Hand-over after the customer visit

The customer builds light robot arms and legs for research labs. They need a planetary servo joint module: motor, planetary reducer, position sensing and drive electronics in one cylinder that bolts between two links. They will take 6,000 a year.

**Performance**
- 24 V, 30 W. The ratio is 6:1, because their control software assumes it.
- 1.5 N m at 200 rpm, continuous; 3 N m for a second or two. Their test is 1.5 kg on a level 100 mm lever.
- The output must bear 300 N along its axis, either way, and 550 N across it, also when that acts 10 mm beyond the output face.
- No more than 15 arcmin of play at the output.

**Room**
- No more than 60 mm in diameter, 55 mm long and 350 g.

**What it must fit**
- Driven link: three M4 screws on a 23 mm circle, a 3 mm dowel 10 mm from the axis, a second dowel 19.75 mm from the first, and a 12 mm centring boss.
- Fixed link: some arms hold the rear face by four M3 screws on a 45 mm circle, others the front rim by three M3 on 48.8 mm.
- Their cable ends in a six-way JST ZH plug, carrying supply and CAN, and comes in from the side. The socket may not stand out past the body.

**Surroundings**
- Indoors and dry, up to 35 °C, bolted to an aluminium link. No grease may seep out.
- Black body with a red band at the output end, in even colours that cannot chip.

**Cost**
- Our factory cost should stay under 90 euros.

We are a precision engineering firm with presses, moulding, machining, gear cutting, printing and electronics assembly. Casting, forging, heat treatment, grinding and finishing can be bought nearby.

# The design

**What the links ask of a 60 mm cylinder**

The test weight needs 1.5 × 9.81 × 0.1 = 1.47 N m, so it agrees with the 1.5 N m rating. At 6:1 the motor turns at 1,200 rpm. The side load is harder on the structure. With the output bearing's middle 4.3 mm behind the output face, 550 N acting 10 mm in front makes 550 × 14.3 mm = 7.9 N m of tilt. If the joint hangs by its rear, the same force makes about 24 N m at the rear cover's seam.

Layout comes first. Gears inside the stator would give a short joint, but the ring gear is 44 mm across and a stator needs about 11 mm of radial depth. That makes 66 mm before any rotor or shell. So everything goes in line: output bearing, gears, motor, a web, then electronics. This comes to Ø54 × 48.

**Torque from a thin ring of magnets**

An inner rotor puts the hot coils against the shell, which I would like. But in a 60 mm body, after shell, iron and slots, its rotor radius is about 16.5 mm. With the magnets outside the stator the gap lies at about 21 mm in a 54 mm body. Torque goes with radius squared, so the inner rotor gives some 60 % for the same length. Making that up at Ø60 takes about 6 mm more stack, and scaling my 300 g aim by volume gives over 400 g. The outer rotor wins, and its heat has to leave through the stator's post.

The stator is Ø42 with 24 slots, 28 laminations of 0.35 mm making 9.8 mm. Twenty-eight magnets stand in a Ø47.5 steel yoke, with a 0.3 mm air gap. The winding should give 0.165 N m per rms ampere, so 2 A gives 0.165 × 2 × 6 × 0.8 = 1.58 N m at the output, taking 80 % efficiency with cold grease. At 4 A I count on 3.1 N m. At 1,200 rpm the back-EMF is 1,200 / 69 = 17.4 V and resistance takes about 3.4 V more, which fits in 24 V. At 4 A the sum passes 24 V, so peak torque is not available at full speed.

**Six to one, with little play**

One stage with a fixed ring gives 1 + 60/12 = 6. The planets then have 24 teeth, and three of them space evenly. The sun shaft's Ø6 nose runs in a pilot bearing in the output flange, and the hob must run out over it. At module 0.6 with a shift of 0.4 the sun's root is 6.18 mm, which clears; at module 0.5 it would be 5.15 mm and the hob would cut the nose.

At 3 N m each planet pin carries 3 / (3 × 0.0108) = 93 N, and each mesh half of that. At the ring gear, the softest, the teeth meet 300 MPa and bear 700, so play decides the fits. With 0.02 mm of backlash in each mesh and 0.01 mm in the needle bearings, the output moves 0.03 / 10.8 rad, or 9.6 arcmin.

Sun and planets are hobbed from 16MnCr5, case-hardened and ground in their seats. The ring gear is broached in 42CrMo4 toughened beforehand, so no later quench distorts it. It is shrunk into the aluminium red ring with 0.04 mm of interference, of which about 0.01 remains at 80 °C. Two dowels back that up: the ring's share of the torque is 2.5 N m, or 62 N a dowel.

**One bearing for the link**

A crossed-roller bearing would be the stiff answer, but the cost aim rules it out. Two plain ball bearings would take about 5 mm more length and a second pair of large seats. I choose one sealed four-point-contact ball bearing, 35 × 44 × 5, rated at about 25 N m standing against my 7.9. Its size is set by the customer's front screws: 0.9 mm of metal remains between its seat and their threads.

A lock ring on an M34 × 0.5 thread clamps the inner ring. The front retainer nips the outer ring against the ring gear, and that against a lip in the red ring. The nip is 0.06 mm. The bearing's width may take 0.025 of it, three turned faces 0.03 and the ring gear 0.005, so in the worst stack nothing is left. At 80 °C the aluminium outgrows the steel by 0.009 mm more, and almost none of the outer ring's 0.03 mm press fit is left. So the nip must grow past 0.07 mm before release.

**A shell in two colours**

Die casting would make cheaper blanks, but casting alloys anodise unevenly and paint can chip. The seats would need machining anyway. At 6,000 a year I turn and mill the shell from 6061-T6 and anodise it. The flange is 7075-T6, for its pressed pins and small threads, and so is the carrier plate.

In the housing, shell, web and stator post are one piece, so the post and the front register stay concentric. Six radial M2 screws hold it to the red ring. The rear cover stands on its skirt, with two M2.5 screws and two Ø2.5 dowels. The 24 N m of tilt pulls about 500 N in each screw when it tips over the socket's opening, or 147 MPa in a 10.9 screw. The 550 N, acting 19 mm from the dowels' midpoint, puts about 530 N on each dowel, or 109 MPa in shear. The radial screws see up to about 160 N each.

**Electronics and leads**

One board lies behind the web. Its socket hangs under a tongue in a 25 mm recess, wholly inside the body. Six MOSFETs press a soft pad against a rib in the cover. A chip under the board, not in the model yet, reads a magnet on the shaft's end. A second sensor on the output would cost more and need a path through the motor, so I leave it out. Three phase leads and two thermistor leads rise through a slot in the web, loop round the board's edge and end in one locking plug.

Without power the MOSFETs let the motor spin free, and the test weight, falling from level, would reach up to 1.4 m/s. So a signal relay hangs under the board, 0.85 mm above the web. At rest its two contacts short the three phases. The controller holds them open, and lets go when the rail falls under 18 V. The weight then drives 1.47 / 6 / 0.165 = 1.5 A through contacts rated at 2 A. That takes 1.5 × 0.7 = 1.05 V a phase, which the motor makes at about 180 rpm, so the lever sinks at 30 rpm, or 0.3 m/s at its end. With a hot winding it is a third faster.

**Putting it together**

The wound stator is bonded to the post, its leads already through the web. The flange takes bearing, lock ring, pins, planets, grease and carrier plate. This carrier is pressed into the red ring after the ring gear, and the retainer closes it. The rotor's nose is then pressed into the pilot bearing, with a mandrel through the flange behind it. As the whole goes into the housing, the rear bearing enters the post about 2 mm before the magnets reach the stator, so they cannot snatch the rotor sideways. Radial screws, board, plug and cover follow. For service, cover and board come off with six screws; the gears are greased for life and the ring gear stays in.

**Check against the brief**

- Size: met, Ø54 × 48 against Ø60 × 55.
- Mass: likely, but not shown. I aim at 300 g, but my piece estimates add up to about 318 g of the 350 allowed, without the board's small parts, so the first unit gets weighed.
- Ratio: met, 6:1.
- Voltage and speed: met by calculation, 20.8 V of 24 at 200 rpm.
- Torque and power: not shown. 1.58 N m at 2 A for 1.5, and about 3.1 at 4 A for 3, assume the efficiency and leave out that warm magnets weaken. The margins are thin, so they are to be tested; if short, the stack must grow.
- Continuous duty at 35 °C: to be tested. The copper alone loses 3 × 2² × 0.7 = 8.4 W, and a thermistor cuts the current back from 100 °C.
- Output loads: met by calculation in screws and dowels for each load alone, 300 N giving 150 N a cover screw. The bearing's 25 N m covers tilt only, so its maker must confirm it with 550 N across; 300 N and 550 N together, and a hot joint under load, are to be tested.
- Play: 9.6 arcmin of the 15 by calculation, but tooth and centre errors have still to be added.
- Link patterns and cable: met, with M4 on 23 mm, dowels 19.75 mm apart, a 12 mm recess, M3 on 45 and 48.8 mm, and six-way ZH.
- Grease: not met yet, and to be tested once it is. Bearing seals and narrow gaps hold it in, except at the pilot bearing: that has only shields towards the output face, and needs a cap. The joint is not waterproof.
- Colours: to be confirmed on the first anodised batch.
- Cost: not costed yet, so the 90 euros are still to be shown. The single output bearing, single sensor and stamped laminations serve it.

Two points await the customer's answer. The motor-side sensor repeats every 60° of output, so the host must find the right sector at start-up; if it can't, the output needs its own sensor. There is no brake, so an arm still sinks when power goes, and that can hurt whoever is under it; the relay only slows it. If they can't keep people clear, a brake must be added. If power goes at full speed, the shorted phases can carry up to 10 A for a moment. The low-side MOSFETs close first to spare the relay, and that is to be tested, as is whether the relay's field disturbs the encoder chip. Its price has still to go into the costing. When the supply current reaches its own limit of 4 A, the socket carries 2 A a pin. Its rating on their wire must be confirmed or the limit lowered, and how warm it gets is to be tested. The retainer's flatness under its nip, which matters when the joint is held by the front rim, is still to be measured.

design.py (build123d, millimetres) builds the pieces and their assembly, and ends with product, the parts list, where each made piece names the folder of its shop programs. Its other words: bodies: what moves as one, the first standing still; joins: how the copies of a body hold; joints: a tree, each at 0 in the pose drawn; flexible: thin and springy; couples: gears, screws, belts and cables; cables: drawn only; order: each copy with the way it comes from, and how far; show: about six seconds of the product at work; stands: false if it is held, hung or bolted down; mounted: what a wall, door or bench holds; planet: wheels on a carrier; part_of: the larger machine; in_place: wound, tied or threaded where it sits; yearly: how many are made in a year; spec: the ratings, loads, sizes and flows of such a product; drives: what moves each axis; tools: tool points with their payload; tolerances: datums, sizes and fits that matter, by piece. Part 1 of 2:

FILE: design.py
"""Planetary servo joint, 54 mm, 24 V, 6:1: outer-rotor motor, reducer, encoder and driver in one cylinder.

It stands on its output face. The pieces of the main stack have their origin on the axis, level with that face.
"""

from math import acos, cos, degrees, hypot, pi, radians, sin, sqrt, tan

from build123d import *


# ---- Outside
BODY_D = 54
RETAINER_Z = 0.5  # the output stands this much proud
RED_Z = 3
HOUSING_Z = 8.5
COVER_Z = 33.5
REAR_Z = 48
SEAM = 0.15  # chamfer on each side of a seam
EDGE = 0.4  # chamfer on the outer edges
LEAD = 0.3  # lead-in of seats and spigots

# ---- Fits, on the diameter
SLIP = 0.04
PRESS = 0.03
SEAT = 0.01  # interference of a ball bearing's ring
SHRINK = 0.04  # of the red ring on the ring gear: it slides in at 120 C, and 0.01 is left at 80 C
PIN_PRESS = 0.02
YOKE_PRESS = 0.05
REGISTER_PLAY = 0.08  # of the shell's two spigots and the stator's post
MAGNET_PLAY = 0.1
SEAL_GAP = 0.6  # of the two gap seals that shut the gears' room

# ---- Screws
PITCH = {2: 0.4, 2.5: 0.45, 3: 0.5, 4: 0.7}
CLEARANCE = {2: 2.2, 2.5: 2.7}
SUNK_HEAD = {2: (3.8, 1.3), 2.5: (4.7, 1.5)}  # DIN 7991: head, hexagon key
HEAD_RIM = 0.1
DRILL_POINT = 140
REAM_PILOT, REAM_RUN_OUT = 2.8, 0.6
M2_LENGTH, RADIAL_LENGTH = 6, 5  # for retainer and carrier; for the housing
M2_SINK = 4.2
M2_BELOW = (M2_SINK - SUNK_HEAD[2][0]) / 2 - HEAD_RIM  # the head lies this far under the face
SCREW_CLOCK = 24  # first of the radial screws, and of the retainer's
SCREW_COUNT = 6
RADIAL_Z = 11.5

# ---- Dowels: ISO 2338, fast in one piece and sliding in the other
KEY_D, KEY_PILOT, KEY_PLAY = 2.5, 2.3, 0.1
RING_KEY_D, RING_KEY_PILOT = 2, 1.8  # bonded, since no reamer is under 2
RING_KEY_LENGTH, RING_KEY_R, RING_KEY_DEPTH = 4, 20.2, 2  # two back up the ring gear's shrink fit
SHELL_KEY_LENGTH, SHELL_KEY_R, SHELL_KEY_Z = 10, 24.6, 1.7  # one clocks both retainer and housing to the red ring
SHELL_KEY_ANGLE = SCREW_CLOCK + 90
COVER_KEY_LENGTH, COVER_KEY_R, COVER_KEY_DEPTH = 6, 22.2, 3.5  # two take the cover's shear and torque
COVER_KEY_SPREAD = 31  # degrees to each side of the motor's plug
KEY_LUG_W = 3 * KEY_D  # in cover and housing, each has 1.5 diameters from its centre to any edge

# ---- Ball bearings: bore, outside, width
# The output bearing has four-point contact, so it takes the link's tilting moment alone: 25 N m standing.
# Its two tight fits use up its 0.025 of clearance. Both rings sit in aluminium, so warmth eases the outer fit as it tightens the inner.
OUTPUT_BEARING = (35, 44, 5)
ROTOR_BEARING = (5, 11, 4)  # MR115
PILOT_BEARING = (6, 12, 4)  # MR126
NEEDLE_BEARING = (3, 6.5, 6)  # HK0306
NEEDLE_PLAY = 0.01
OUTPUT_BEARING_Z = 1.8
OUTPUT_BEARING_TOP = OUTPUT_BEARING_Z + OUTPUT_BEARING[2]
OUTER_RING_BORE = 41.4  # shoulders on the output bearing's outer ring end here
PILOT_Z = 4
ROTOR_BEARING_Z = 29
ROTOR_BEARING_TOP = ROTOR_BEARING_Z + ROTOR_BEARING[2]
WAVE_WASHER = (9, 10.8, 0.7)  # on the rotor bearing's sliding outer ring: it preloads that bearing against the pilot

# ---- Gears: 1 + 60 / 12 = 6 to 1
MODULE = 0.6
PRESSURE_ANGLE = 20
SUN_TEETH, PLANET_TEETH, RING_TEETH = 12, 24, 60
SHIFT = 0.4  # plus on the sun, minus on planets and ring
# Each tooth is thinned: 6.4 arcmin at the output, 9.6 with the needle bearings' play. A mesh bears 0.027 of centre error,
# and a planet floats 0.005 more. The sun is centred in the carrier, and the carrier in the ring gear's own bore, with no play between.
THINNING = 0.01
RING_CLOSING = 0.003  # the shrink fit narrows the ring's gaps by this
CASE = 0.1
RATIO = 1 + RING_TEETH / SUN_TEETH
SUN_TIP_D = MODULE * (SUN_TEETH + 2 + 2 * SHIFT)
PLANET_TIP_D = MODULE * (PLANET_TEETH + 2 - 2 * SHIFT)
RING_TIP_D = 34.9  # cut back to clear the planets' roots
RING_ROOT_D = MODULE * (RING_TEETH + 2.5 - 2 * SHIFT)
PLANET_R = MODULE * (SUN_TEETH + PLANET_TEETH) / 2
PLANET_ANGLES = (30, 150, 270)
PLANET_BORE = NEEDLE_BEARING[1] - PIN_PRESS
FACE_WIDTH = NEEDLE_BEARING[2]
THRUST_WASHER = (3.1, 8, 0.3)
END_FLOAT = 0.1  # on each side of a planet
CARRIER_FLOOR = 8.4
GEAR_Z = CARRIER_FLOOR + THRUST_WASHER[2] + END_FLOAT
GEAR_TOP = GEAR_Z + FACE_WIDTH
RED_BORE = OUTPUT_BEARING[1] - PRESS  # N7; one bore for the output bearing and the ring gear
RING_D = RED_BORE + SHRINK
TIP_GROOVE_D, TIP_GROOVE_W = 43.3, 2.4  # round the ring gear, clear of the radial screws' tips

# ---- Output flange and carrier
FLANGE_D = 37
LINK_PCD, LINK_THREAD, LINK_DEPTH = 23, 4, 6  # the driven link's three screws
POST_ANGLES = (90, 210, 330)
DOWEL_D, DOWEL_R, DOWEL_DEPTH = 3, 10, 6  # H7, for ISO 2338 pins
SLOT_SPAN, SLOT_TRAVEL = 19.75, 0.5
CENTRING_D, CENTRING_DEPTH = 12, 2
FLANGE_LIP_D = 9
POST_D = 30
LOCK_THREAD, LOCK_PITCH = 34, 0.5  # for the lock ring, which clamps the output bearing's inner ring whatever its width
LOCK_RELIEF_D, LOCK_RELIEF_W = 33.2, 1.1
LOCK_D, LOCK_T = 38.4, 1.5
LOCK_NOTCHES, LOCK_NOTCH_D, LOCK_NOTCH_R = 4, 3, 19.9  # for a pin spanner
PLANET_ROOM_D = 16
POST_TOP = GEAR_TOP + END_FLOAT + THRUST_WASHER[2]
PIN_D, PIN_LENGTH, PIN_Z = NEEDLE_BEARING[0], 14, 2.9
PLATE_D, PLATE_T, PLATE_BORE = 34, 1.8, 10
PLATE_TOP = POST_TOP + PLATE_T
PIN_SLOT_W, PIN_SLOT_TRAVEL = PIN_D + 0.02, 0.4  # three radial slots centre the plate on the pins, whatever their spacing
PLATE_STEP_D, PLATE_STEP_Z, STEP_GAP = 31, 16, 0.3  # the red ring's lip reaches over this step: a labyrinth
PLATE_SCREW_R = 12.5
PLATE_THREAD = 5.2
PLATE_SINK = 4.6  # the heads lie well under the face, over which the hub spins

# ---- Retainer and red ring
RETAINER_BORE = 38
RETAINER_RELIEF = 0.2
RETAINER_PLAY = (0.1, 0.5)  # floor and mouth of its tapered recess. It only clamps the outer ring, which the red ring's bore alone centres
RETAINER_GAP = 0.06  # its nip on the outer ring. The screws draw it down on the red ring; it is a mounting face, and must stay flat
NIP_BAND, GROUND_BAND = 0.01, 0.005  # plus or minus, on the turned faces and the ground length that set the nip
RETAINER_TOP = RED_Z - RETAINER_GAP
FRONT_PCD = 48.8
FRONT_THREAD, FRONT_ENTRY = 3, 3.5  # three mounting holes, midway between retainer screws
FRONT_CLOCK = SCREW_CLOCK + 30
RETAINER_THREAD = 4.2
REGISTER_D = 50
RED_TOP = PLATE_TOP
RING_SHOULDER_D = 39
TAP_ROOM = 3.2  # flutes in the spigot, into which the mounting threads and the dowel run out

# ---- Motor: 24 slots, 28 poles
STATOR_D, STATOR_BORE, STATOR_FLAT = 42, 20, 9
SLOTS, TOOTH_W, SLOT_MOUTH = 24, 2, 1.3
SLOT_ROOT_R, SLOT_TOP_R, SHOE_R = 12.5, 19.8, 20.3
SLOT_CORNER = 0.2
LAMINATION_T, LAMINATIONS = 0.35, 28  # the die stacks them by height, within 0.2, and adds or drops a sheet to suit
INTERLOCKS, INTERLOCK_D, INTERLOCK_H, INTERLOCK_R = 4, 1.2, 0.15, 11.3  # each sheet's pegs lock into the next
STATOR_Z = 21
STACK = LAMINATION_T * LAMINATIONS
STATOR_TOP = STATOR_Z + STACK
COIL_R = (12.9, 19.6)
COIL_END, COIL_GAP = 1.5, 0.2  # the ends are pressed to this height before varnishing
COIL_TO_HUB, COIL_TO_WEB = 1, 0.6
COIL_TOP = STATOR_TOP + COIL_END
CROSSOVER = (12, 13.2, 1)  # the wires from coil to coil, and the star point: radii, height
POLES = 28
AIR_GAP = 0.3
MAGNET_W, MAGNET_LENGTH = 3.8, 10
MAGNET_Z = STATOR_Z + (STACK - MAGNET_LENGTH) / 2
YOKE_D, YOKE_BORE = 47.5, 45.2
YOKE_Z, YOKE_TOP = 18.3, 31.2
HUB_FOOT_Z, HUB_Z, HUB_TOP = 15.4, 17.5, 21.5
HUB_DISC_TOP = STATOR_Z - COIL_END - COIL_TO_HUB
HUB_FOOT_D = PLATE_BORE - SEAL_GAP
HUB_RIM_BORE, HUB_BOSS_D, HUB_NOSE_D = 42.8, 9, 7
HUB_BORE, HUB_FLAT = 6, 2.6
MAGNET_SLOT = MAGNET_W + MAGNET_PLAY
FINGER_D, FINGER_H = 45.1, 6  # fingers on the hub's rim hold each magnet upright
FINGER_TOP = MAGNET_Z + FINGER_H

# ---- Housing
FLOOR_Z = 34.5  # top of the web
FLOOR_EDGE_ANGLE = 27  # its edge is chamfered so far to each side of the socket
SPIGOT_D = 52
WALL_D, WALL_BORE, WALL_CORNER = SPIGOT_D - REGISTER_PLAY, 49, 2.1  # two walls on the web pilot the cover
WALL_END_W, WALL_END_R, WALL_END_SPREAD = 4.5, 23.7, 37  # their round ends, so many degrees to each side of the socket
WEB_Z = COIL_TOP + COIL_TO_WEB
COIL_ROOM_D, WEB_RIM_Z = 43.4, 32.2  # the web is thicker under the lugs
MOTOR_BORE = 49
REGISTER_TOP = RED_TOP + 0.3
KEYWAY_TOP = SHELL_KEY_Z + SHELL_KEY_LENGTH + 0.5
POST_SHOULDER_D, POST_LIP_D = 23, 9.4
POST_LIP_Z = ROTOR_BEARING_TOP + WAVE_WASHER[2]
LEAD_SLOT, LEAD_SLOT_Y = (14.5, 4.5), 14.2
LUG_W = 5
COVER_THREAD, BOARD_THREAD = 6.2, 4.5  # depths

# ---- Sun shaft and encoder magnet
NOSE_Z = PILOT_Z - 0.3
SUN_Z = PILOT_Z + PILOT_BEARING[2]  # the sun's end stands on the pilot bearing's inner ring
SPACER_BORE, SPACER_D = 5.1, 6.8
SPACER_LENGTH = ROTOR_BEARING_Z - HUB_TOP
SHAFT_END_D, SHAFT_TOP = 4.8, 37
STEM_D, STEM_LENGTH = 2, 3
STEM_HOLE = STEM_LENGTH + 0.5
ENCODER_MAGNET = (6, 1.5)
HOLDER_D, HOLDER_FLOOR, HOLDER_H = 7.8, 0.6, 2  # it passes through wave washer and lip, so the rotor goes in and out whole

# ---- Rear cover
REAR_PCD, REAR_THREAD, REAR_DEPTH = 45, 3, 4.5
COVER_SCREW_PCD, COVER_SCREW = 46.5, 2.5
COVER_SCREW_LENGTH = 12
COVER_SINK, COVER_SINK_DEPTH = 5, 0.35
RECESS_W, RECESS_Y, RECESS_R, RECESS_NOSE_R = 25, -19.7, 2.5, 0.6
BOARD_Z = 41  # the board's underside, and the top of the housing's walls and lugs
WINDOW_TOP = BOARD_Z + 0.15  # the cover clears walls and lugs, and stands on its skirt alone
TONGUE_NOTCH = (14, 1.6)
RECESS_WALL = 1.4
POCKET_D, POCKET_CORNER, CEILING_Z = 48, 2.2, 46.3
LOBE_R = 3  # round each hole of the cover

# ---- Driver board
BOARD_T = 1.2
BOARD_TOP = BOARD_Z + BOARD_T
TONGUE_W = 13.2
SOCKET = (12, 6, 3.7)  # JST ZH, six pins
SOCKET_MOUTH = (9.4, 4.8, 2.9)
SOCKET_Y, SOCKET_PITCH = -21.8, 1.5
BOARD_GAP, BOARD_CORNER = 0.5, 0.8
BOARD_HOLES = [(x, y) for x in (-18.6, 18.6) for y in (-8.2, 8.2)]
BOARD_SCREW_LENGTH = 5
LEAD_EDGE_Y = 17.5  # the motor's leads loop round this edge
MOTOR_SOCKET = (16, 7.6, 2)  # Molex Pico-Lock 2.0, six ways
MOTOR_SOCKET_Y, MOTOR_PITCH = 15.5, 2  # its mouth
PLUG = (13, 6, 1.5)
PLUG_OUT = 1
LOOP_Y = 22.8  # the motor's leads loop out this far
FET, FET_H, FET_PITCH, FET_Y = 3.3, 0.9, 4, 3.2
FET_X = [FET_PITCH * (k - 2.5) for k in range(6)]
PAD, PAD_CORNER, PAD_T, PAD_SQUEEZE = (24.5, 4.5), 1, 1.5, 0.4
RIB_Z = BOARD_TOP + FET_H + PAD_T - PAD_SQUEEZE
THERMISTOR_D, THERMISTOR_R, THERMISTOR_ANGLE = 1.6, 14.3, 97.5
RELAY, RELAY_X = (6, 10, 5.65), 14  # under the board, between the lugs and away from the encoder's chip

ON_BASE = (Align.CENTER, Align.CENTER, Align.MIN)
FLIP = Rot(180, 0, 0)


# ---------------------------------------------------------------- helpers
def polar(r, angle):
    return r * cos(radians(angle)), r * sin(radians(angle))


def spaced(count, start=0):
    return [start + 360 * k / count for k in range(count)]


def corners(section):
    """(radius, z) round a turned section, which is given as (diameter, z) or (diameter, z, chamfer)."""
    plain = [Vector(p[0] / 2, p[1]) for p in section]
    out = []
    for k, here in enumerate(plain):
        ways = [(plain[k - 1] - here).normalized(), (plain[(k + 1) % len(plain)] - here).normalized()]
        out += [here + way * section[k][2] for way in ways] if len(section[k]) > 2 else [here]
    return [(p.X, p.Y) for p in out]


def half_section(section):
    with BuildSketch(Plane.XZ, mode=Mode.PRIVATE) as sketch:
        Polygon(*corners(section), align=None)
    return sketch.sketch


def point_length(d):
    return d / 2 / tan(radians(DRILL_POINT / 2))


def drill_depth(thread, depth):
    return depth + 1.5 * PITCH[thread] + 0.05


def blind_hole(d, depth, pilot=None, pilot_depth=None):
    """A hole down from the origin; under it its pilot drill runs on, and ends in the point."""
    wall = [(d, -depth), (pilot, -depth), (pilot, -pilot_depth)] if pilot else [(d, -depth)]
    with BuildPart(mode=Mode.PRIVATE) as hole:
        revolve(half_section([(0, 0), (d, 0), *wall, (0, wall[-1][1] - point_length(wall[-1][0]))]), Axis.Z)
    return hole.part


def tapped_hole(thread, depth):
    return blind_hole(thread, depth, thread - PITCH[thread], drill_depth(thread, depth))


def reamed_hole(d, depth, pilot=REAM_PILOT):
    return blind_hole(d, depth, pilot, depth + REAM_RUN_OUT)


def radial_places(r):
    """The six radial screws' places, z pointing outward."""
    return [Rot(0, 0, a) * Pos(r, 0, RADIAL_Z) * Rot(0, 90, 0) for a in spaced(SCREW_COUNT, SCREW_CLOCK)]


def flank(teeth, shift, thinning, root_d, tip_d):
    """(radius, degrees from the tooth's middle) up one involute flank."""
    alpha = radians(PRESSURE_ANGLE)
    base = MODULE * teeth / 2 * cos(alpha)
    half = (pi / 2 + 2 * shift * tan(alpha) - thinning / MODULE) / teeth + tan(alpha) - alpha
    first, last = (sqrt(max((d / 2 / base) ** 2 - 1, 0)) for d in (root_d, tip_d))
    radii = [base * hypot(1, first + (last - first) * sqrt(k / 5)) for k in range(6)]
    return [(r, degrees(half - tan(acos(base / r)) + acos(base / r))) for r in radii]


def gear_outline(teeth, side, root_d, start=0):
    (first_r, foot), (tip_r, land) = side[0], side[-1]
    with BuildLine(mode=Mode.PRIVATE) as tooth:
        for hand in (-1, 1):
            Spline(*[polar(r, hand * turn) for r, turn in side])
            if first_r > root_d / 2 + 0.01:
                Line(polar(root_d / 2, hand * foot), polar(first_r, hand * foot))
        CenterArc((0, 0), tip_r, -land, 2 * land)
        CenterArc((0, 0), root_d / 2, foot, 360 / teeth - 2 * foot)
    with BuildSketch(mode=Mode.PRIVATE) as sketch:
        make_face([edge.rotate(Axis.Z, a) for a in spaced(teeth, start) for edge in tooth.edges()])
    return sketch.sketch


def spur_outline(teeth, shift):
    root_d, tip_d = MODULE * (teeth - 2.5 + 2 * shift), MODULE * (teeth + 2 + 2 * shift)
    return gear_outline(teeth, flank(teeth, shift, THINNING, root_d, tip_d), root_d)


def flatted_circle(d, flat):
    """A circle with a flat on its +y side."""
    with BuildSketch(mode=Mode.PRIVATE) as sketch:
        Circle(d / 2)
        with Locations((0, flat + d / 2)):
            Rectangle(d, d, mode=Mode.SUBTRACT)
    return sketch.sketch


RING_GAP_FLANK = flank(RING_TEETH, -SHIFT, -THINNING - RING_CLOSING, RING_TIP_D, RING_ROOT_D)
REAR_HOLES = [polar(REAR_PCD / 2, a) for a in spaced(4, 45)]
COVER_HOLES = [polar(COVER_SCREW_PCD / 2, a) for a in spaced(2)]
RETAINER_HOLES = [polar(FRONT_PCD / 2, a) for a in spaced(SCREW_COUNT, SCREW_CLOCK)]
FRONT_ANGLES = spaced(3, FRONT_CLOCK)
FRONT_HOLES = [polar(FRONT_PCD / 2, a) for a in FRONT_ANGLES]
LINK_HOLES = [polar(LINK_PCD / 2, a) for a in POST_ANGLES]
PLATE_HOLES = [polar(PLATE_SCREW_R, a) for a in POST_ANGLES]
PIN_HOLES = [polar(PLANET_R, a) for a in PLANET_ANGLES]
FLUTE_ANGLES = [*FRONT_ANGLES, SHELL_KEY_ANGLE]
RING_KEY_HOLES = [polar(RING_KEY_R, a) for a in spaced(2, SCREW_CLOCK + 60)]  # each behind a tooth
SHELL_KEY_HOLE = polar(SHELL_KEY_R, SHELL_KEY_ANGLE)
COVER_KEY_HOLES = [polar(COVER_KEY_R, side * COVER_KEY_SPREAD + 90) for side in (-1, 1)]
WALL_ENDS = [polar(WALL_END_R, side * WALL_END_SPREAD - 90) for side in (-1, 1)]
INTERLOCK_PLACES = [polar(INTERLOCK_R, a) for a in spaced(INTERLOCKS, 45 - 180 / SLOTS)]  # each behind a tooth


def at_height(holes, z):
    return [(x, y, z) for x, y in holes]


# ---------------------------------------------------------------- shell
COVER_SECTION = [(0, REAR_Z), (BODY_D, REAR_Z), (BODY_D, COVER_Z, SEAM), (SPIGOT_D, COVER_Z, LEAD), (SPIGOT_D, WINDOW_TOP), (0, WINDOW_TOP)]
COVER_KEY_HOLE = COVER_KEY_LENGTH - COVER_KEY_DEPTH + 0.3


def cover_outline():
    """The rear face, with the recess in front of the socket."""
    with BuildSketch(mode=Mode.PRIVATE) as sketch:
        Circle(BODY_D / 2)
        with Locations((0, RECESS_Y)):
            RectangleRounded(RECESS_W, RECESS_W, RECESS_R, align=(Align.CENTER, Align.MAX), mode=Mode.SUBTRACT)
        fillet(sketch.vertices().group_by(Axis.Y)[0], RECESS_NOSE_R)
    return sketch.sketch


def board_room(gap=0):
    """The cover's pocket, less a gap all round."""
    with BuildSketch(mode=Mode.PRIVATE) as sketch:
        Circle(POCKET_D / 2 - gap)
        with Locations(*REAR_HOLES, *COVER_HOLES):
            Circle(LOBE_R + gap, mode=Mode.SUBTRACT)
        with Locations(*COVER_KEY_HOLES):
            Circle(KEY_LUG_W / 2 + gap, mode=Mode.SUBTRACT)
        with Locations((0, RECESS_Y + RECESS_WALL + gap)):
            Rectangle(BODY_D, BODY_D, align=(Align.CENTER, Align.MAX), mode=Mode.SUBTRACT)
        fillet([v for v in sketch.vertices() if abs(v.Y) > 0.1], POCKET_CORNER - gap)
    return sketch.sketch


def pad_outline():
    with BuildSketch(mode=Mode.PRIVATE) as sketch:
        RectangleRounded(*PAD, PAD_CORNER)
    return sketch.sketch


def make_rear_cover():
    with BuildPart() as cover:
        with BuildSketch(Plane.XY.offset(COVER_Z)):
            add(cover_outline())
        extrude(amount=REAR_Z - COVER_Z)
        chamfer(cover.edges().group_by(Axis.Z)[-1], EDGE)
        revolve(half_section(COVER_SECTION), Axis.Z, mode=Mode.INTERSECT)
        with BuildSketch(Plane.XY.offset(WINDOW_TOP)):  # room for the board
            add(board_room())
        extrude(amount=CEILING_Z - WINDOW_TOP, mode=Mode.SUBTRACT)
        with BuildSketch(Plane.XY.offset(RIB_Z)):  # rib that cools the MOSFETs
            with Locations((0, FET_Y)):
                add(pad_outline())
        extrude(amount=CEILING_Z - RIB_Z)
        with Locations((0, RECESS_Y, WINDOW_TOP)):
            Box(TONGUE_NOTCH[0], 4 * RECESS_WALL, TONGUE_NOTCH[1], align=ON_BASE, mode=Mode.SUBTRACT)
        with Locations(*at_height(REAR_HOLES, REAR_Z)):
            add(tapped_hole(REAR_THREAD, REAR_DEPTH), mode=Mode.SUBTRACT)
        with Locations(*at_height(COVER_HOLES, REAR_Z - COVER_SINK_DEPTH)):
            CounterSinkHole(CLEARANCE[COVER_SCREW] / 2, COVER_SINK / 2, REAR_Z - BOARD_Z, counter_sink_angle=90)
        with Locations(*[Pos(x, y, WINDOW_TOP) * FLIP for x, y in COVER_KEY_HOLES]):
            add(reamed_hole(KEY_D + PIN_PRESS, COVER_KEY_HOLE, KEY_PILOT), mode=Mode.SUBTRACT)
    return cover.part


ROTOR_SEAT_D = ROTOR_BEARING[1] + SEAT
STATOR_SEAT_D = STATOR_BORE - REGISTER_PLAY
HOUSING_SECTION = [
    (REGISTER_D, HOUSING_Z, LEAD), (BODY_D, HOUSING_Z, SEAM), (BODY_D, COVER_Z, SEAM), (WALL_D, COVER_Z), (WALL_D, BOARD_Z, EDGE),
    (POST_LIP_D, BOARD_Z), (POST_LIP_D, POST_LIP_Z), (ROTOR_SEAT_D, POST_LIP_Z), (ROTOR_SEAT_D, STATOR_Z, 2 * LEAD),
    (STATOR_SEAT_D, STATOR_Z, LEAD), (STATOR_SEAT_D, STATOR_TOP), (POST_SHOULDER_D, STATOR_TOP), (POST_SHOULDER_D, WEB_Z),
    (COIL_ROOM_D, WEB_Z), (COIL_ROOM_D, WEB_RIM_Z), (MOTOR_BORE, WEB_RIM_Z), (MOTOR_BORE, REGISTER_TOP + 0.5), (REGISTER_D, REGISTER_TOP),
]


def wall_outline():
    """Two walls on the web, with lugs for the cover's screws and dowels and for the board."""
    with BuildSketch(mode=Mode.PRIVATE) as sketch:
        Circle(BODY_D / 2)
        Circle(WALL_BORE / 2, mode=Mode.SUBTRACT)
        for ends in (WALL_ENDS, COVER_KEY_HOLES):  # open at the socket and at the motor's leads
            Polygon((0, 0), *[(2 * x, 2 * y) for x, y in ends], align=None, mode=Mode.SUBTRACT)
        for holes, width in ((COVER_HOLES + BOARD_HOLES, LUG_W), (COVER_KEY_HOLES, KEY_LUG_W), (WALL_ENDS, WALL_END_W)):
            for x, y in holes:
                SlotCenterPoint((1.3 * x, 1.3 * y), (x, y), width)
        Circle(BODY_D / 2, mode=Mode.INTERSECT)
        offset(amount=WALL_CORNER)  # out and back: it rounds the inside corners
        offset(amount=-WALL_CORNER)
    return sketch.sketch


def make_housing():
    with BuildPart() as housing:
        revolve(half_section(HOUSING_SECTION), Axis.Z)
        with Locations((0, STATOR_FLAT - REGISTER_PLAY / 2, STATOR_Z)):  # flat that keys the stator
            Box(STATOR_BORE, 2, STACK, align=(Align.CENTER, Align.MIN, Align.MIN), mode=Mode.SUBTRACT)
        with BuildSketch(Plane.XY.offset(FLOOR_Z)):
            Circle(BODY_D / 2)
            add(wall_outline(), mode=Mode.SUBTRACT)
        extrude(amount=BOARD_Z - FLOOR_Z, mode=Mode.SUBTRACT)
        edge = half_section([(WALL_D - 2 * EDGE, FLOOR_Z), (WALL_D + 2 * EDGE, FLOOR_Z - 2 * EDGE), (WALL_D + 2 * EDGE, FLOOR_Z)])
        revolve(edge.rotate(Axis.Z, -90 - FLOOR_EDGE_ANGLE), Axis.Z, 2 * FLOOR_EDGE_ANGLE, mode=Mode.SUBTRACT)
        with BuildSketch(Plane.XY.offset(WEB_Z)):  # for the motor's leads
            with Locations((0, LEAD_SLOT_Y)):
                SlotOverall(*LEAD_SLOT)
        extrude(amount=FLOOR_Z - WEB_Z, mode=Mode.SUBTRACT)
        chamfer(housing.edges(Select.LAST).group_by(Axis.Z)[-1], LEAD)
        with Locations((*SHELL_KEY_HOLE, HOUSING_Z)):  # keyway
            Cylinder((KEY_D + KEY_PLAY) / 2, KEYWAY_TOP - HOUSING_Z, align=ON_BASE, mode=Mode.SUBTRACT)
        with Locations(*at_height(COVER_HOLES, BOARD_Z)):
            add(tapped_hole(COVER_SCREW, COVER_THREAD), mode=Mode.SUBTRACT)
        with Locations(*at_height(COVER_KEY_HOLES, BOARD_Z)):
            add(reamed_hole(KEY_D - PIN_PRESS, COVER_KEY_DEPTH, KEY_PILOT), mode=Mode.SUBTRACT)
        with Locations(*at_height(BOARD_HOLES, BOARD_Z)):
            add(tapped_hole(2, BOARD_THREAD), mode=Mode.SUBTRACT)
        with Locations(*radial_places(BODY_D / 2)):
            CounterSinkHole(CLEARANCE[2] / 2, M2_SINK / 2, BODY_D - REGISTER_D, counter_sink_angle=90)
    return housing.part


LIP_Z = PLATE_STEP_Z + STEP_GAP
RED_RING_SECTION = [
    (RED_BORE, RED_Z, LEAD), (BODY_D, RED_Z, SEAM), (BODY_D, HOUSING_Z, SEAM), (REGISTER_D - REGISTER_PLAY, HOUSING_Z),
    (REGISTER_D - REGISTER_PLAY, RED_TOP, EDGE), (PLATE_STEP_D + SEAL_GAP, RED_TOP), (PLATE_STEP_D + SEAL_GAP, LIP_Z),
    (PLATE_D + SEAL_GAP, LIP_Z), (PLATE_D + SEAL_GAP, POST_TOP), (RING_SHOULDER_D, POST_TOP), (RING_SHOULDER_D, GEAR_TOP), (RED_BORE, GEAR_TOP),
]


def make_red_ring():
    with BuildPart() as ring:
        revolve(half_section(RED_RING_SECTION), Axis.Z)
        with BuildSketch(Plane.XY.offset(HOUSING_Z)):
            for a in FLUTE_ANGLES:
                SlotCenterPoint(polar(BODY_D / 2, a), polar(FRONT_PCD / 2, a), TAP_ROOM)
        extrude(amount=RED_TOP - HOUSING_Z, mode=Mode.SUBTRACT)
        with Locations(*at_height(FRONT_HOLES, HOUSING_Z)):
            Hole(FRONT_THREAD / 2, HOUSING_Z - RED_Z)
        with Locations(*[Pos(x, y, RED_Z) * FLIP for x, y in RETAINER_HOLES]):
            add(tapped_hole(2, RETAINER_THREAD), mode=Mode.SUBTRACT)
        with Locations(*at_height(RING_KEY_HOLES, RED_TOP)):
            Hole((RING_KEY_D + PIN_PRESS) / 2, RED_TOP - GEAR_TOP)
        with Locations((*SHELL_KEY_HOLE, HOUSING_Z)):
            Hole((KEY_D - PIN_PRESS) / 2, HOUSING_Z - RED_Z)
        with Locations(*radial_places(REGISTER_D / 2)):
            Hole(1, REGISTER_D - RING_D)
    return ring.part


RETAINER_FLOOR_D, RETAINER_MOUTH_D = (OUTPUT_BEARING[1] + play for play in RETAINER_PLAY)
RETAINER_SECTION = [
    (RETAINER_BORE, RETAINER_Z, LEAD), (BODY_D, RETAINER_Z, LEAD), (BODY_D, RETAINER_TOP, SEAM), (RETAINER_MOUTH_D, RETAINER_TOP),
    (RETAINER_FLOOR_D, OUTPUT_BEARING_Z), (OUTER_RING_BORE, OUTPUT_BEARING_Z),
    (OUTER_RING_BORE - 2 * RETAINER_RELIEF, OUTPUT_BEARING_Z - RETAINER_RELIEF), (RETAINER_BORE, OUTPUT_BEARING_Z - RETAINER_RELIEF),
]
RETAINER_KEY_Z = SHELL_KEY_Z - 0.3


def make_retainer():
    with BuildPart() as retainer:
        revolve(half_section(RETAINER_SECTION), Axis.Z)
        with Locations(*[Pos(x, y, RETAINER_Z) * FLIP for x, y in RETAINER_HOLES]):
            CounterSinkHole(CLEARANCE[2] / 2, M2_SINK / 2, RED_Z, counter_sink_angle=90)
        with Locations(*at_height(FRONT_HOLES, RED_Z)):
            Hole(FRONT_ENTRY / 2, RED_Z)
        with Locations((*SHELL_KEY_HOLE, RETAINER_TOP)):
            Hole((KEY_D + KEY_PLAY) / 2, RETAINER_TOP - RETAINER_KEY_Z)
    return retainer.part


# ---------------------------------------------------------------- reducer
OUTPUT_SEAT_D = OUTPUT_BEARING[0] + SEAT
PILOT_SEAT_D = PILOT_BEARING[1] - SEAT
OUTPUT_SEAT_TOP = OUTPUT_BEARING_TOP - LOCK_RELIEF_W
FLANGE_SECTION = [
    (CENTRING_D, 0, LEAD), (FLANGE_D, 0, EDGE), (FLANGE_D, OUTPUT_BEARING_Z), (OUTPUT_SEAT_D, OUTPUT_BEARING_Z),
    (OUTPUT_SEAT_D, OUTPUT_SEAT_TOP, LEAD), (LOCK_RELIEF_D, OUTPUT_SEAT_TOP), (LOCK_RELIEF_D, OUTPUT_BEARING_TOP), (LOCK_THREAD, OUTPUT_BEARING_TOP),
    (LOCK_THREAD, CARRIER_FLOOR, LEAD), (POST_D, CARRIER_FLOOR), (POST_D, POST_TOP, LEAD), (PILOT_SEAT_D + 2 * LEAD, POST_TOP),
    (PILOT_SEAT_D + 2 * LEAD, CARRIER_FLOOR), (PILOT_SEAT_D, CARRIER_FLOOR - LEAD), (PILOT_SEAT_D, PILOT_Z), (FLANGE_LIP_D, PILOT_Z),
    (FLANGE_LIP_D, CENTRING_DEPTH), (CENTRING_D, CENTRING_DEPTH),
]


def make_output_flange():
    with BuildPart() as flange:
        revolve(half_section(FLANGE_SECTION), Axis.Z)
        with Locations(*at_height(PIN_HOLES, CARRIER_FLOOR)):  # the planets' rooms leave three posts
            Cylinder(PLANET_ROOM_D / 2, POST_TOP - CARRIER_FLOOR, align=ON_BASE, mode=Mode.SUBTRACT)
            add(reamed_hole(PIN_D - PIN_PRESS, CARRIER_FLOOR - PIN_Z), mode=Mode.SUBTRACT)
        with Locations(*at_height(PLATE_HOLES, POST_TOP)):
            add(tapped_hole(2, PLATE_THREAD), mode=Mode.SUBTRACT)
        with Locations(*[Pos(x, y) * FLIP for x, y in LINK_HOLES]):
            add(tapped_hole(LINK_THREAD, LINK_DEPTH), mode=Mode.SUBTRACT)
        with Locations(Pos(DOWEL_R, 0) * FLIP):
            add(reamed_hole(DOWEL_D, DOWEL_DEPTH), mode=Mode.SUBTRACT)
        with BuildSketch():
            with Locations((DOWEL_R - SLOT_SPAN, 0)):
                SlotCenterToCenter(SLOT_TRAVEL, DOWEL_D)
        extrude(amount=DOWEL_DEPTH, mode=Mode.SUBTRACT)
    return flange.part


LOCK_TOP = OUTPUT_BEARING_TOP + LOCK_T
LOCK_SECTION = [(LOCK_THREAD, OUTPUT_BEARING_TOP), (LOCK_D, OUTPUT_BEARING_TOP, EDGE), (LOCK_D, LOCK_TOP, SEAM), (LOCK_THREAD, LOCK_TOP)]


def make_lock_ring():
    with BuildPart() as ring:
        revolve(half_section(LOCK_SECTION), Axis.Z)
        with Locations((0, 0, LOCK_TOP)), PolarLocations(LOCK_NOTCH_R, LOCK_NOTCHES, 45):
            Hole(LOCK_NOTCH_D / 2, LOCK_T)
    return ring.part


PLATE_SECTION = [
    (PLATE_BORE, POST_TOP, SEAM), (PLATE_D, POST_TOP, SEAM), (PLATE_D, PLATE_STEP_Z, SEAM), (PLATE_STEP_D, PLATE_STEP_Z),
    (PLATE_STEP_D, PLATE_TOP, SEAM), (PLATE_BORE, PLATE_TOP, LEAD),
]


def make_carrier_plate():
    """The slots' flanks steady the pins the way that the torque pushes them. It is the lid of the gears' room."""
    with BuildPart() as plate:
        revolve(half_section(PLATE_SECTION), Axis.Z)
        with BuildSketch(Plane.XY.offset(POST_TOP)):
            with PolarLocations(PLANET_R, len(PLANET_ANGLES), PLANET_ANGLES[0]):
                SlotCenterToCenter(PIN_SLOT_TRAVEL, PIN_SLOT_W)
        extrude(amount=PLATE_T, mode=Mode.SUBTRACT)
        with Locations(*at_height(PLATE_HOLES, PLATE_TOP)):
            CounterSinkHole(CLEARANCE[2] / 2, PLATE_SINK / 2, PLATE_T, counter_sink_angle=90)
    return plate.part


COLLAR_D = RING_D - 0.4  # clear of the bore, so that it doesn't spread the bearing's seat
TIP_GROOVE_Z = (RADIAL_Z - TIP_GROOVE_W / 2, RADIAL_Z + TIP_GROOVE_W / 2)
RING_GEAR_SECTION = [
    (OUTER_RING_BORE, OUTPUT_BEARING_TOP), (COLLAR_D, OUTPUT_BEARING_TOP, SEAM), (COLLAR_D, GEAR_Z - 0.2), (RING_D, GEAR_Z),
    (RING_D, TIP_GROOVE_Z[0]), (TIP_GROOVE_D, TIP_GROOVE_Z[0]), (TIP_GROOVE_D, TIP_GROOVE_Z[1]), (RING_D, TIP_GROOVE_Z[1]),
    (RING_D, GEAR_TOP, LEAD), (RING_TIP_D - 0.4, GEAR_TOP), (RING_TIP_D - 0.4, GEAR_Z), (OUTER_RING_BORE, GEAR_Z, EDGE),
]


def make_ring_gear():
    with BuildPart() as ring:
        revolve(half_section(RING_GEAR_SECTION), Axis.Z)
        with BuildSketch(Plane.XY.offset(GEAR_Z)):
            add(gear_outline(RING_TEETH, RING_GAP_FLANK, RING_TIP_D, 180 / RING_TEETH))
        extrude(amount=FACE_WIDTH, mode=Mode.SUBTRACT)
        with Locations(*at_height(RING_KEY_HOLES, GEAR_TOP)):
            add(reamed_hole(RING_KEY_D + PIN_PRESS, RING_KEY_DEPTH, RING_KEY_PILOT), mode=Mode.SUBTRACT)
    return ring.part


PLANET_SECTION = [(PLANET_BORE, 0, LEAD), (PLANET_TIP_D, 0, LEAD), (PLANET_TIP_D, FACE_WIDTH, LEAD), (PLANET_BORE, FACE_WIDTH, LEAD)]


def cut_teeth(teeth, shift, z, width):
    """What the hob takes out of a blank."""
    with BuildPart(mode=Mode.PRIVATE) as gaps:
        with BuildSketch(Plane.XY.offset(z)):
            Circle(MODULE * (teeth + 4) / 2)
            add(spur_outline(teeth, shift), mode=Mode.SUBTRACT)
        extrude(amount=width)
    return gaps.part


def make_planet():
    with BuildPart() as planet:
        revolve(half_section(PLANET_SECTION), Axis.Z)
        add(cut_teeth(PLANET_TEETH, -SHIFT, 0, FACE_WIDTH), mode=Mode.SUBTRACT)
    return planet.part


# ---------------------------------------------------------------- motor
HUB_SEAT_D = HUB_BORE + PRESS
NOSE_D, JOURNAL_D = PILOT_BEARING[0] + SEAT / 2, ROTOR_BEARING[0] + SEAT / 2  # k5: the shaft runs in these two bearings only
JOURNAL_TOP = ROTOR_BEARING_TOP + LEAD
SHAFT_SECTION = [
    (0, NOSE_Z), (NOSE_D, NOSE_Z, LEAD), (NOSE_D, SUN_Z), (SUN_TIP_D, SUN_Z, EDGE), (SUN_TIP_D, HUB_FOOT_Z, SEAM), (HUB_SEAT_D, HUB_FOOT_Z),
    (HUB_SEAT_D, HUB_TOP - 0.8), (JOURNAL_D, HUB_TOP), (JOURNAL_D, ROTOR_BEARING_TOP), (SHAFT_END_D, JOURNAL_TOP), (SHAFT_END_D, SHAFT_TOP, LEAD),
    (0, SHAFT_TOP),
]


def make_sun_shaft():
    with BuildPart() as shaft:
        revolve(half_section(SHAFT_SECTION), Axis.Z)
        add(cut_teeth(SUN_TEETH, SHIFT, SUN_Z, HUB_FOOT_Z - SUN_Z), mode=Mode.SUBTRACT)
        with Locations((0, HUB_FLAT, HUB_FOOT_Z)):
            Box(HUB_BORE, 1, HUB_TOP - HUB_FOOT_Z, align=(Align.CENTER, Align.MIN, Align.MIN), mode=Mode.SUBTRACT)
        with Locations((0, 0, SHAFT_TOP)):
            add(blind_hole(STEM_D, STEM_HOLE), mode=Mode.SUBTRACT)
    return shaft.part


SPACER_SECTION = [(SPACER_BORE, 0, SEAM), (SPACER_D, 0, SEAM), (SPACER_D, SPACER_LENGTH, SEAM), (SPACER_BORE, SPACER_LENGTH, SEAM)]


def make_bearing_spacer():
    with BuildPart() as spacer:
        revolve(half_section(SPACER_SECTION), Axis.Z)
    return spacer.part


HUB_RIM_D = YOKE_BORE + YOKE_PRESS
HUB_SECTION = [
    (0, HUB_FOOT_Z), (HUB_FOOT_D, HUB_FOOT_Z, LEAD), (HUB_FOOT_D, HUB_Z), (YOKE_D, HUB_Z, LEAD), (YOKE_D, YOKE_Z), (HUB_RIM_D, YOKE_Z),
    (HUB_RIM_D, MAGNET_Z - LEAD), (FINGER_D, MAGNET_Z), (FINGER_D, FINGER_TOP, LEAD), (HUB_RIM_BORE, FINGER_TOP), (HUB_RIM_BORE, HUB_DISC_TOP),
    (HUB_BOSS_D, HUB_DISC_TOP), (HUB_BOSS_D, HUB_TOP, (HUB_BOSS_D - HUB_NOSE_D) / 2), (0, HUB_TOP),
]


def make_rotor_hub():
    """A closed disc between gears and coils. Its foot is the inner gap seal of the gears' room."""
    side = [(MAGNET_SLOT / 2, MAGNET_Z), (MAGNET_SLOT / 2, FINGER_TOP - LEAD), (MAGNET_SLOT / 2 + LEAD, FINGER_TOP)]
    with BuildPart() as slot:
        with BuildSketch(Plane.YZ.offset(HUB_RIM_BORE / 2 - 1)):
            Polygon(*side, *[(-y, z) for y, z in side[::-1]], align=None)
        extrude(amount=3)
    with BuildPart() as hub:
        revolve(half_section(HUB_SECTION), Axis.Z)
        with BuildSketch(Plane.XY.offset(HUB_FOOT_Z)):
            add(flatted_circle(HUB_BORE, HUB_FLAT))
        extrude(amount=HUB_TOP - HUB_FOOT_Z, mode=Mode.SUBTRACT)
        with PolarLocations(0, POLES):
            add(slot.part, mode=Mode.SUBTRACT)
    return hub.part


YOKE_SECTION = [(YOKE_BORE, YOKE_Z, LEAD), (YOKE_D, YOKE_Z, SEAM), (YOKE_D, YOKE_TOP, SEAM), (YOKE_BORE, YOKE_TOP, LEAD)]


def make_rotor_yoke():
    with BuildPart() as yoke:
        revolve(half_section(YOKE_SECTION), Axis.Z)
    return yoke.part


def make_rotor_magnet():
    with BuildPart() as magnet:
        with BuildSketch():
            Circle((YOKE_BORE - SLIP) / 2)
            Circle(STATOR_D / 2 + AIR_GAP, mode=Mode.SUBTRACT)
            Rectangle(YOKE_BORE, MAGNET_W, align=(Align.MIN, Align.CENTER), mode=Mode.INTERSECT)
        extrude(amount=MAGNET_LENGTH)
    return magnet.part


def slot_corners():
    """The stator slot on +x, out past the rim."""
    wall = [Vector(r, -TOOTH_W / 2).rotate(Axis.Z, 180 / SLOTS) for r in (SLOT_ROOT_R, SLOT_TOP_R)]
    side = [(p.X, p.Y) for p in wall] + [(SHOE_R, SLOT_MOUTH / 2), (STATOR_D / 2 + 0.8, SLOT_MOUTH / 2)]
    return [(x, -y) for x, y in side] + side[::-1]


def make_lamination():
    with BuildSketch() as slot:
        Polygon(*slot_corners(), align=None)
        fillet(slot.vertices(), SLOT_CORNER)
    with BuildPart() as lamination:
        with BuildSketch():
            Circle(STATOR_D / 2)
            add(flatted_circle(STATOR_BORE, STATOR_FLAT), mode=Mode.SUBTRACT)
            with PolarLocations(0, SLOTS):
                add(slot.sketch, mode=Mode.SUBTRACT)
        extrude(amount=LAMINATION_T)
        with Locations(*at_height(INTERLOCK_PLACES, -INTERLOCK_H)):
            Cylinder(INTERLOCK_D / 2, INTERLOCK_H, align=ON_BASE)
        with Locations(*at_height(INTERLOCK_PLACES, LAMINATION_T)):
            Hole(INTERLOCK_D / 2, INTERLOCK_H)
    return lamination.part


def make_winding():
    """24 turns of 0.425 wire on each tooth, in two layers, in star: 69 rpm a volt, 0.165 N m an rms ampere, 1.4 ohms between leads."""
    with BuildPart() as coil:
        for r in COIL_R:
            with BuildSketch(Plane((r, 0, STACK / 2), x_dir=(0, 1, 0), z_dir=(1, 0, 0))):
                RectangleRounded(2 * r * tan(pi / SLOTS) - COIL_GAP, STACK + 2 * COIL_END, 1.2)
        loft()
        Box(STATOR_D, TOOTH_W, STACK, align=ON_BASE, mode=Mode.SUBTRACT)
    with BuildPart() as winding:
        with BuildSketch(Plane.XY.offset(STACK + LAMINATION_T)):
            Circle(CROSSOVER[1])
            Circle(CROSSOVER[0], mode=Mode.SUBTRACT)
        extrude(amount=CROSSOVER[2])
        with PolarLocations(0, SLOTS, 180 / SLOTS):
            add(coil.part)
    return winding.part


HOLDER_SECTION = [
    (0, -STEM_LENGTH), (STEM_D - SLIP, -STEM_LENGTH, LEAD), (STEM_D - SLIP, 0), (HOLDER_D, 0, SEAM), (HOLDER_D, HOLDER_H, SEAM),
    (ENCODER_MAGNET[0] + MAGNET_PLAY, HOLDER_H, SEAM), (ENCODER_MAGNET[0] + MAGNET_PLAY, HOLDER_FLOOR), (0, HOLDER_FLOOR),
]


def make_magnet_holder():
    with BuildPart() as holder:
        revolve(half_section(HOLDER_SECTION), Axis.Z)
    return holder.part


# ---------------------------------------------------------------- electronics
def board_outline():
    with BuildSketch(mode=Mode.PRIVATE) as sketch:
        add(board_room(BOARD_GAP))
        with Locations((0, SOCKET_Y)):
            Rectangle(TONGUE_W, SOCKET[1], align=(Align.CENTER, Align.MIN))
        with Locations((0, LEAD_EDGE_Y)):
            Rectangle(BODY_D, BODY_D, align=(Align.CENTER, Align.MIN), mode=Mode.SUBTRACT)
        fillet([v for v in sketch.vertices() if abs(v.X) < TONGUE_W / 2 + 0.1 or v.Y > LEAD_EDGE_Y - 0.1], BOARD_CORNER)
    return sketch.sketch


def make_driver_board():
    with BuildPart() as board:
        with BuildSketch():
            add(board_outline())
            with Locations(*BOARD_HOLES):
                Circle(CLEARANCE[2] / 2, mode=Mode.SUBTRACT)
        extrude(amount=BOARD_T)
    return board.part


def make_thermal_pad():
    with BuildPart() as pad:
        with BuildSketch():
            add(pad_outline())
        extrude(amount=PAD_T)
    return pad.part


def make_socket():
    """It hangs under the board with its mouth at y = 0. From the left: VCC, VCC, GND, GND, CANL, CANH."""
    with BuildPart() as socket:
        Box(*SOCKET, align=(Align.CENTER, Align.MIN, Align.MAX))
        with BuildSketch(Plane.XZ):
            with Locations((0, -SOCKET[2] / 2)):
                Rectangle(SOCKET_MOUTH[0], SOCKET_MOUTH[2])
            with Locations((0, 1.1 - SOCKET[2])):  # the plug's two keys run in these grooves
                Rectangle(SOCKET_MOUTH[0] + 1, 0.9)
        extrude(amount=-SOCKET_MOUTH[1], mode=Mode.SUBTRACT)
        with BuildSketch(Plane.XZ.offset(-SOCKET_MOUTH[1])):
            with Locations((0, -1.4)), GridLocations(SOCKET_PITCH, 0, 6, 1):
                Circle(0.25)
        extrude(amount=2.4)
    return socket.part


def make_motor_socket():
    """It lies on the board with its mouth at y = 0."""
    with BuildPart() as socket:
        Box(*MOTOR_SOCKET, align=(Align.CENTER, Align.MAX, Align.MIN))
        with Locations((0, 0, MOTOR_SOCKET[2] / 2)):
            Box(PLUG[0] + SLIP, PLUG[1] - PLUG_OUT, PLUG[2] + SLIP, align=(Align.CENTER, Align.MAX, Align.CENTER), mode=Mode.SUBTRACT)
        with GridLocations(PLUG[0] + 0.8, 0, 2, 1), Locations((0, -2.5, 0.5)):  # windows for the plug's latches
            Box(1, 2, MOTOR_SOCKET[2], align=ON_BASE, mode=Mode.SUBTRACT)
    return socket.part


def make_motor_plug():
    with BuildPart() as plug:
        with Locations((0, PLUG_OUT)):
            Box(*PLUG, align=(Align.CENTER, Align.MAX, Align.CENTER))
        with BuildSketch(Plane.XY.offset(-0.4)):  # a latch on each side
            Polygon((PLUG[0] / 2, -3.3), (PLUG[0] / 2 + 0.35, -1.55), (-PLUG[0] / 2 - 0.35, -1.55), (-PLUG[0] / 2, -3.3), align=None)
        extrude(amount=0.8)
    return plug.part


def make_mosfet():
    with BuildPart() as mosfet:
        Box(FET, FET, FET_H, align=ON_BASE)
    return mosfet.part

def make_relay():
    """It hangs under the board."""
    with BuildPart() as relay:
        Box(*RELAY, align=(Align.CENTER, Align.CENTER, Align.MAX))
    return relay.part


def make_thermistor():
    with BuildPart() as bead:
        Cylinder(THERMISTOR_D / 2, THERMISTOR_D, align=ON_BASE)
        fillet(bead.edges().group_by(Axis.Z)[-1], 0.4 * THERMISTOR_D)
    return bead.part


# ---------------------------------------------------------------- standard parts
def make_ring(bore, outside, width, edge=None):
    broken = (edge,) if edge else ()
    with BuildPart() as ring:
        revolve(half_section([(bore, 0, *broken), (outside, 0, *broken), (outside, width, *broken), (bore, width, *broken)]), Axis.Z)
    return ring.part


def ball_row(bore, outside, width, play=0):
    """The room that the balls sweep: it lies in both rings' grooves."""
    with BuildPart(mode=Mode.PRIVATE) as row:
        with Locations((0, 0, width / 2)):
            Torus((bore + outside) / 4, 0.14 * (outside - bore) + play)
    return row.part


def make_inner_ring(bore, outside, width):
    shoulder = bore + 0.3 * (outside - bore)
    with BuildPart() as ring:
        revolve(half_section([(bore, 0, 0.15), (shoulder, 0), (shoulder, width), (bore, width, 0.15)]), Axis.Z)
        add(ball_row(bore, outside, width, 0.02), mode=Mode.SUBTRACT)
    return ring.part


def make_outer_ring(bore, outside, width):
    """With its balls and its two shields, which lie back from the faces."""
    gap, shoulder, back = bore + 0.3 * (outside - bore) + 0.1, outside - 0.3 * (outside - bore), 0.3
    with BuildPart() as ring:
        revolve(half_section([(gap, back), (shoulder, back), (shoulder, 0), (outside, 0, 0.15), (outside, width, 0.15),
                              (shoulder, width), (shoulder, width - back), (gap, width - back)]), Axis.Z)
        add(ball_row(bore, outside, width))
    return ring.part


def make_round(d, length, edge):
    with BuildPart() as pin:
        Cylinder(d / 2, length, align=ON_BASE)
        chamfer(pin.edges().filter_by(GeomType.CIRCLE), edge)
    return pin.part


def make_sunk_screw(thread, length):
    head, key = SUNK_HEAD[thread]
    neck = -HEAD_RIM - (head - thread) / 2
    with BuildPart() as screw:
        revolve(half_section([(0, 0), (head, 0), (head, -HEAD_RIM), (thread, neck), (thread, -length, 0.2), (0, -length)]), Axis.Z)
        with BuildSketch():
            RegularPolygon(key / 2, 6, major_radius=False)
        extrude(amount=-0.45 * thread, mode=Mode.SUBTRACT)
    return screw.part


def make_board_screw():
    """ISO 4762, M2."""
    with BuildPart() as screw:
        revolve(half_section([(0, 2), (3.8, 2, 0.15), (3.8, 0), (2, 0), (2, -BOARD_SCREW_LENGTH, 0.24), (0, -BOARD_SCREW_LENGTH)]), Axis.Z)
        with BuildSketch(Plane.XY.offset(2)):
            RegularPolygon(0.75, 6, major_radius=False)
        extrude(amount=-1.1, mode=Mode.SUBTRACT)
    return screw.part


COVER_HEAD_Z = REAR_Z - COVER_SINK_DEPTH - (COVER_SINK - SUNK_HEAD[COVER_SCREW][0]) / 2 + HEAD_RIM
CARRIER_HEAD_Z = PLATE_TOP - (PLATE_SINK - SUNK_HEAD[2][0]) / 2 + HEAD_RIM
PLUG_Z = BOARD_TOP + MOTOR_SOCKET[2] / 2

if __name__ == "__main__":
    planet, lamination, magnet, mosfet = make_planet(), make_lamination(), make_rotor_magnet(), make_mosfet()
    m2_screw, cover_screw, board_screw = make_sunk_screw(2, M2_LENGTH), make_sunk_screw(COVER_SCREW, COVER_SCREW_LENGTH), make_board_screw()
    radial_screw = make_sunk_screw(2, RADIAL_LENGTH)
    ring_key = make_round(RING_KEY_D, RING_KEY_LENGTH, 0.2)
    shell_key, cover_key = make_round(KEY_D, SHELL_KEY_LENGTH, 0.25), make_round(KEY_D, COVER_KEY_LENGTH, 0.25)
    needles = make_ring(NEEDLE_BEARING[0] + NEEDLE_PLAY, *NEEDLE_BEARING[1:], 0.2)
    pin, washer = make_round(PIN_D, PIN_LENGTH, 0.3), make_ring(*THRUST_WASHER)
    assembly = Compound(children=[
        Location() * make_housing(),  # Housing-1
        Location() * make_rear_cover(),  # Rear cover-1
        Location() * make_red_ring(),  # Red ring-1
        Location() * make_retainer(),  # Retainer-1
        Location() * make_ring_gear(),  # Ring gear-1
        Location() * make_output_flange(),  # Output flange-1
        Location() * make_lock_ring(),  # Lock ring-1
        Location() * make_carrier_plate(),  # Carrier plate-1
        *[Pos(*polar(PLANET_R, a), GEAR_Z) * Rot(0, 0, a + 180 / PLANET_TEETH) * planet for a in PLANET_ANGLES],  # Planet
        *[Pos(x, y, GEAR_Z) * needles for x, y in PIN_HOLES],  # Needle bearing
        *[Pos(x, y, PIN_Z) * pin for x, y in PIN_HOLES],  # Planet pin
        *[Pos(x, y, z) * washer for z in (CARRIER_FLOOR, GEAR_TOP + END_FLOAT) for x, y in PIN_HOLES],  # Thrust washer
        Pos(0, 0, OUTPUT_BEARING_Z) * make_inner_ring(*OUTPUT_BEARING),  # Output bearing inner ring-1
        Pos(0, 0, OUTPUT_BEARING_Z) * make_outer_ring(*OUTPUT_BEARING),  # Output bearing outer ring-1
        Pos(0, 0, PILOT_Z) * make_inner_ring(*PILOT_BEARING),  # Pilot bearing inner ring-1
        Pos(0, 0, PILOT_Z) * make_outer_ring(*PILOT_BEARING),  # Pilot bearing outer ring-1
        Location() * make_sun_shaft(),  # Sun shaft-1
        Location() * make_rotor_hub(),  # Rotor hub-1
        Location() * make_rotor_yoke(),  # Rotor yoke-1
        *[Pos(0, 0, MAGNET_Z) * Rot(0, 0, a) * magnet for a in spaced(POLES)[0::2]],  # Rotor magnet north
        *[Pos(0, 0, MAGNET_Z) * Rot(0, 0, a) * magnet for a in spaced(POLES)[1::2]],  # Rotor magnet south
        Pos(0, 0, ROTOR_BEARING_Z) * make_inner_ring(*ROTOR_BEARING),  # Rotor bearing inner ring-1
        Pos(0, 0, ROTOR_BEARING_Z) * make_outer_ring(*ROTOR_BEARING),  # Rotor bearing outer ring-1
        Pos(0, 0, HUB_TOP) * make_bearing_spacer(),  # Bearing spacer-1
        Pos(0, 0, ROTOR_BEARING_TOP) * make_ring(*WAVE_WASHER),  # Wave washer-1
        Pos(0, 0, SHAFT_TOP) * make_magnet_holder(),  # Magnet holder-1
        Pos(0, 0, SHAFT_TOP + HOLDER_FLOOR) * make_round(*ENCODER_MAGNET, 0.15),  # Encoder magnet-1
        *[Pos(0, 0, STATOR_Z + k * LAMINATION_T) * lamination for k in range(LAMINATIONS)],  # Stator lamination
        Pos(0, 0, STATOR_Z) * make_winding(),  # Stator winding-1
        Pos(*polar(THERMISTOR_R, THERMISTOR_ANGLE), COIL_TOP) * make_thermistor(),  # Thermistor-1
        Pos(0, 0, BOARD_Z) * make_driver_board(),  # Driver board-1
        Pos(0, SOCKET_Y, BOARD_Z) * make_socket(),  # Supply socket-1
        Pos(RELAY_X, 0, BOARD_Z) * make_relay(),  # Relay-1
        Pos(0, MOTOR_SOCKET_Y, BOARD_TOP) * make_motor_socket(),  # Motor socket-1
        Pos(0, MOTOR_SOCKET_Y, PLUG_Z) * make_motor_plug(),  # Motor plug-1
        *[Pos(x, FET_Y, BOARD_TOP) * mosfet for x in FET_X],  # MOSFET
        Pos(0, FET_Y, RIB_Z - PAD_T) * make_thermal_pad(),  # Thermal pad-1
        *[Pos(x, y, RED_TOP - RING_KEY_LENGTH) * ring_key for x, y in RING_KEY_HOLES],  # Ring gear dowel
        Pos(*SHELL_KEY_HOLE, SHELL_KEY_Z) * shell_key,  # Shell dowel-1
        *[Pos(x, y, BOARD_Z - COVER_KEY_DEPTH) * cover_key for x, y in COVER_KEY_HOLES],  # Cover dowel
        *[place * radial_screw for place in radial_places(BODY_D / 2 - M2_BELOW)],  # Radial screw
        *[Pos(x, y, RETAINER_Z + M2_BELOW) * FLIP * m2_screw for x, y in RETAINER_HOLES],  # Retainer screw
        *[Pos(x, y, CARRIER_HEAD_Z) * m2_screw for x, y in PLATE_HOLES],  # Carrier screw
        *[Pos(x, y, BOARD_TOP) * board_screw for x, y in BOARD_HOLES],  # Board screw
        *[Pos(x, y, COVER_HEAD_Z) * cover_screw for x, y in COVER_HOLES],  # Cover screw
    ])


# ---------------------------------------------------------------- product
UP, DOWN = [0, 0, 1], [0, 0, -1]
BLACK = "#2c2c2f anodised aluminium"


def copies(piece, count, first=1):
    return [f"{piece}-{k}" for k in range(first, first + count)]


def made(folder, material, finish):
    return {"folder": folder, "material": material, "finish": finish}


def bought(name, material, finish, grams):
    return {"bought": name, "material": material, "finish": finish, "grams": grams}


def bearing(piece, kind, size, grams):
    name = f"{kind}, {size[0]} x {size[1]} x {size[2]}"
    return {f"{piece} {ring} ring": bought(name, "bearing steel 100Cr6", "polished steel", round(share * grams, 1))
            for ring, share in (("inner", 0.3), ("outer", 0.7))}


def rings(piece):
    return [f"{piece} inner ring-1", f"{piece} outer ring-1"]


def lock_thread(male, top):
    return [{"male": male, "d": LOCK_THREAD, "pitch": LOCK_PITCH, "from": [0, 0, top], "to": [0, 0, OUTPUT_BEARING_TOP]}]


def sunk_screw(thread, length, grams):
    neck = HEAD_RIM + (SUNK_HEAD[thread][0] - thread) / 2
    return {**bought(f"countersunk socket screw DIN 7991 M{thread} x {length}, 10.9", "bolt steel 23MnB4", "blackened steel", grams),
            "threads": [{"male": True, "d": thread, "pitch": PITCH[thread], "from": [0, 0, -neck], "to": [0, 0, -length]}]}
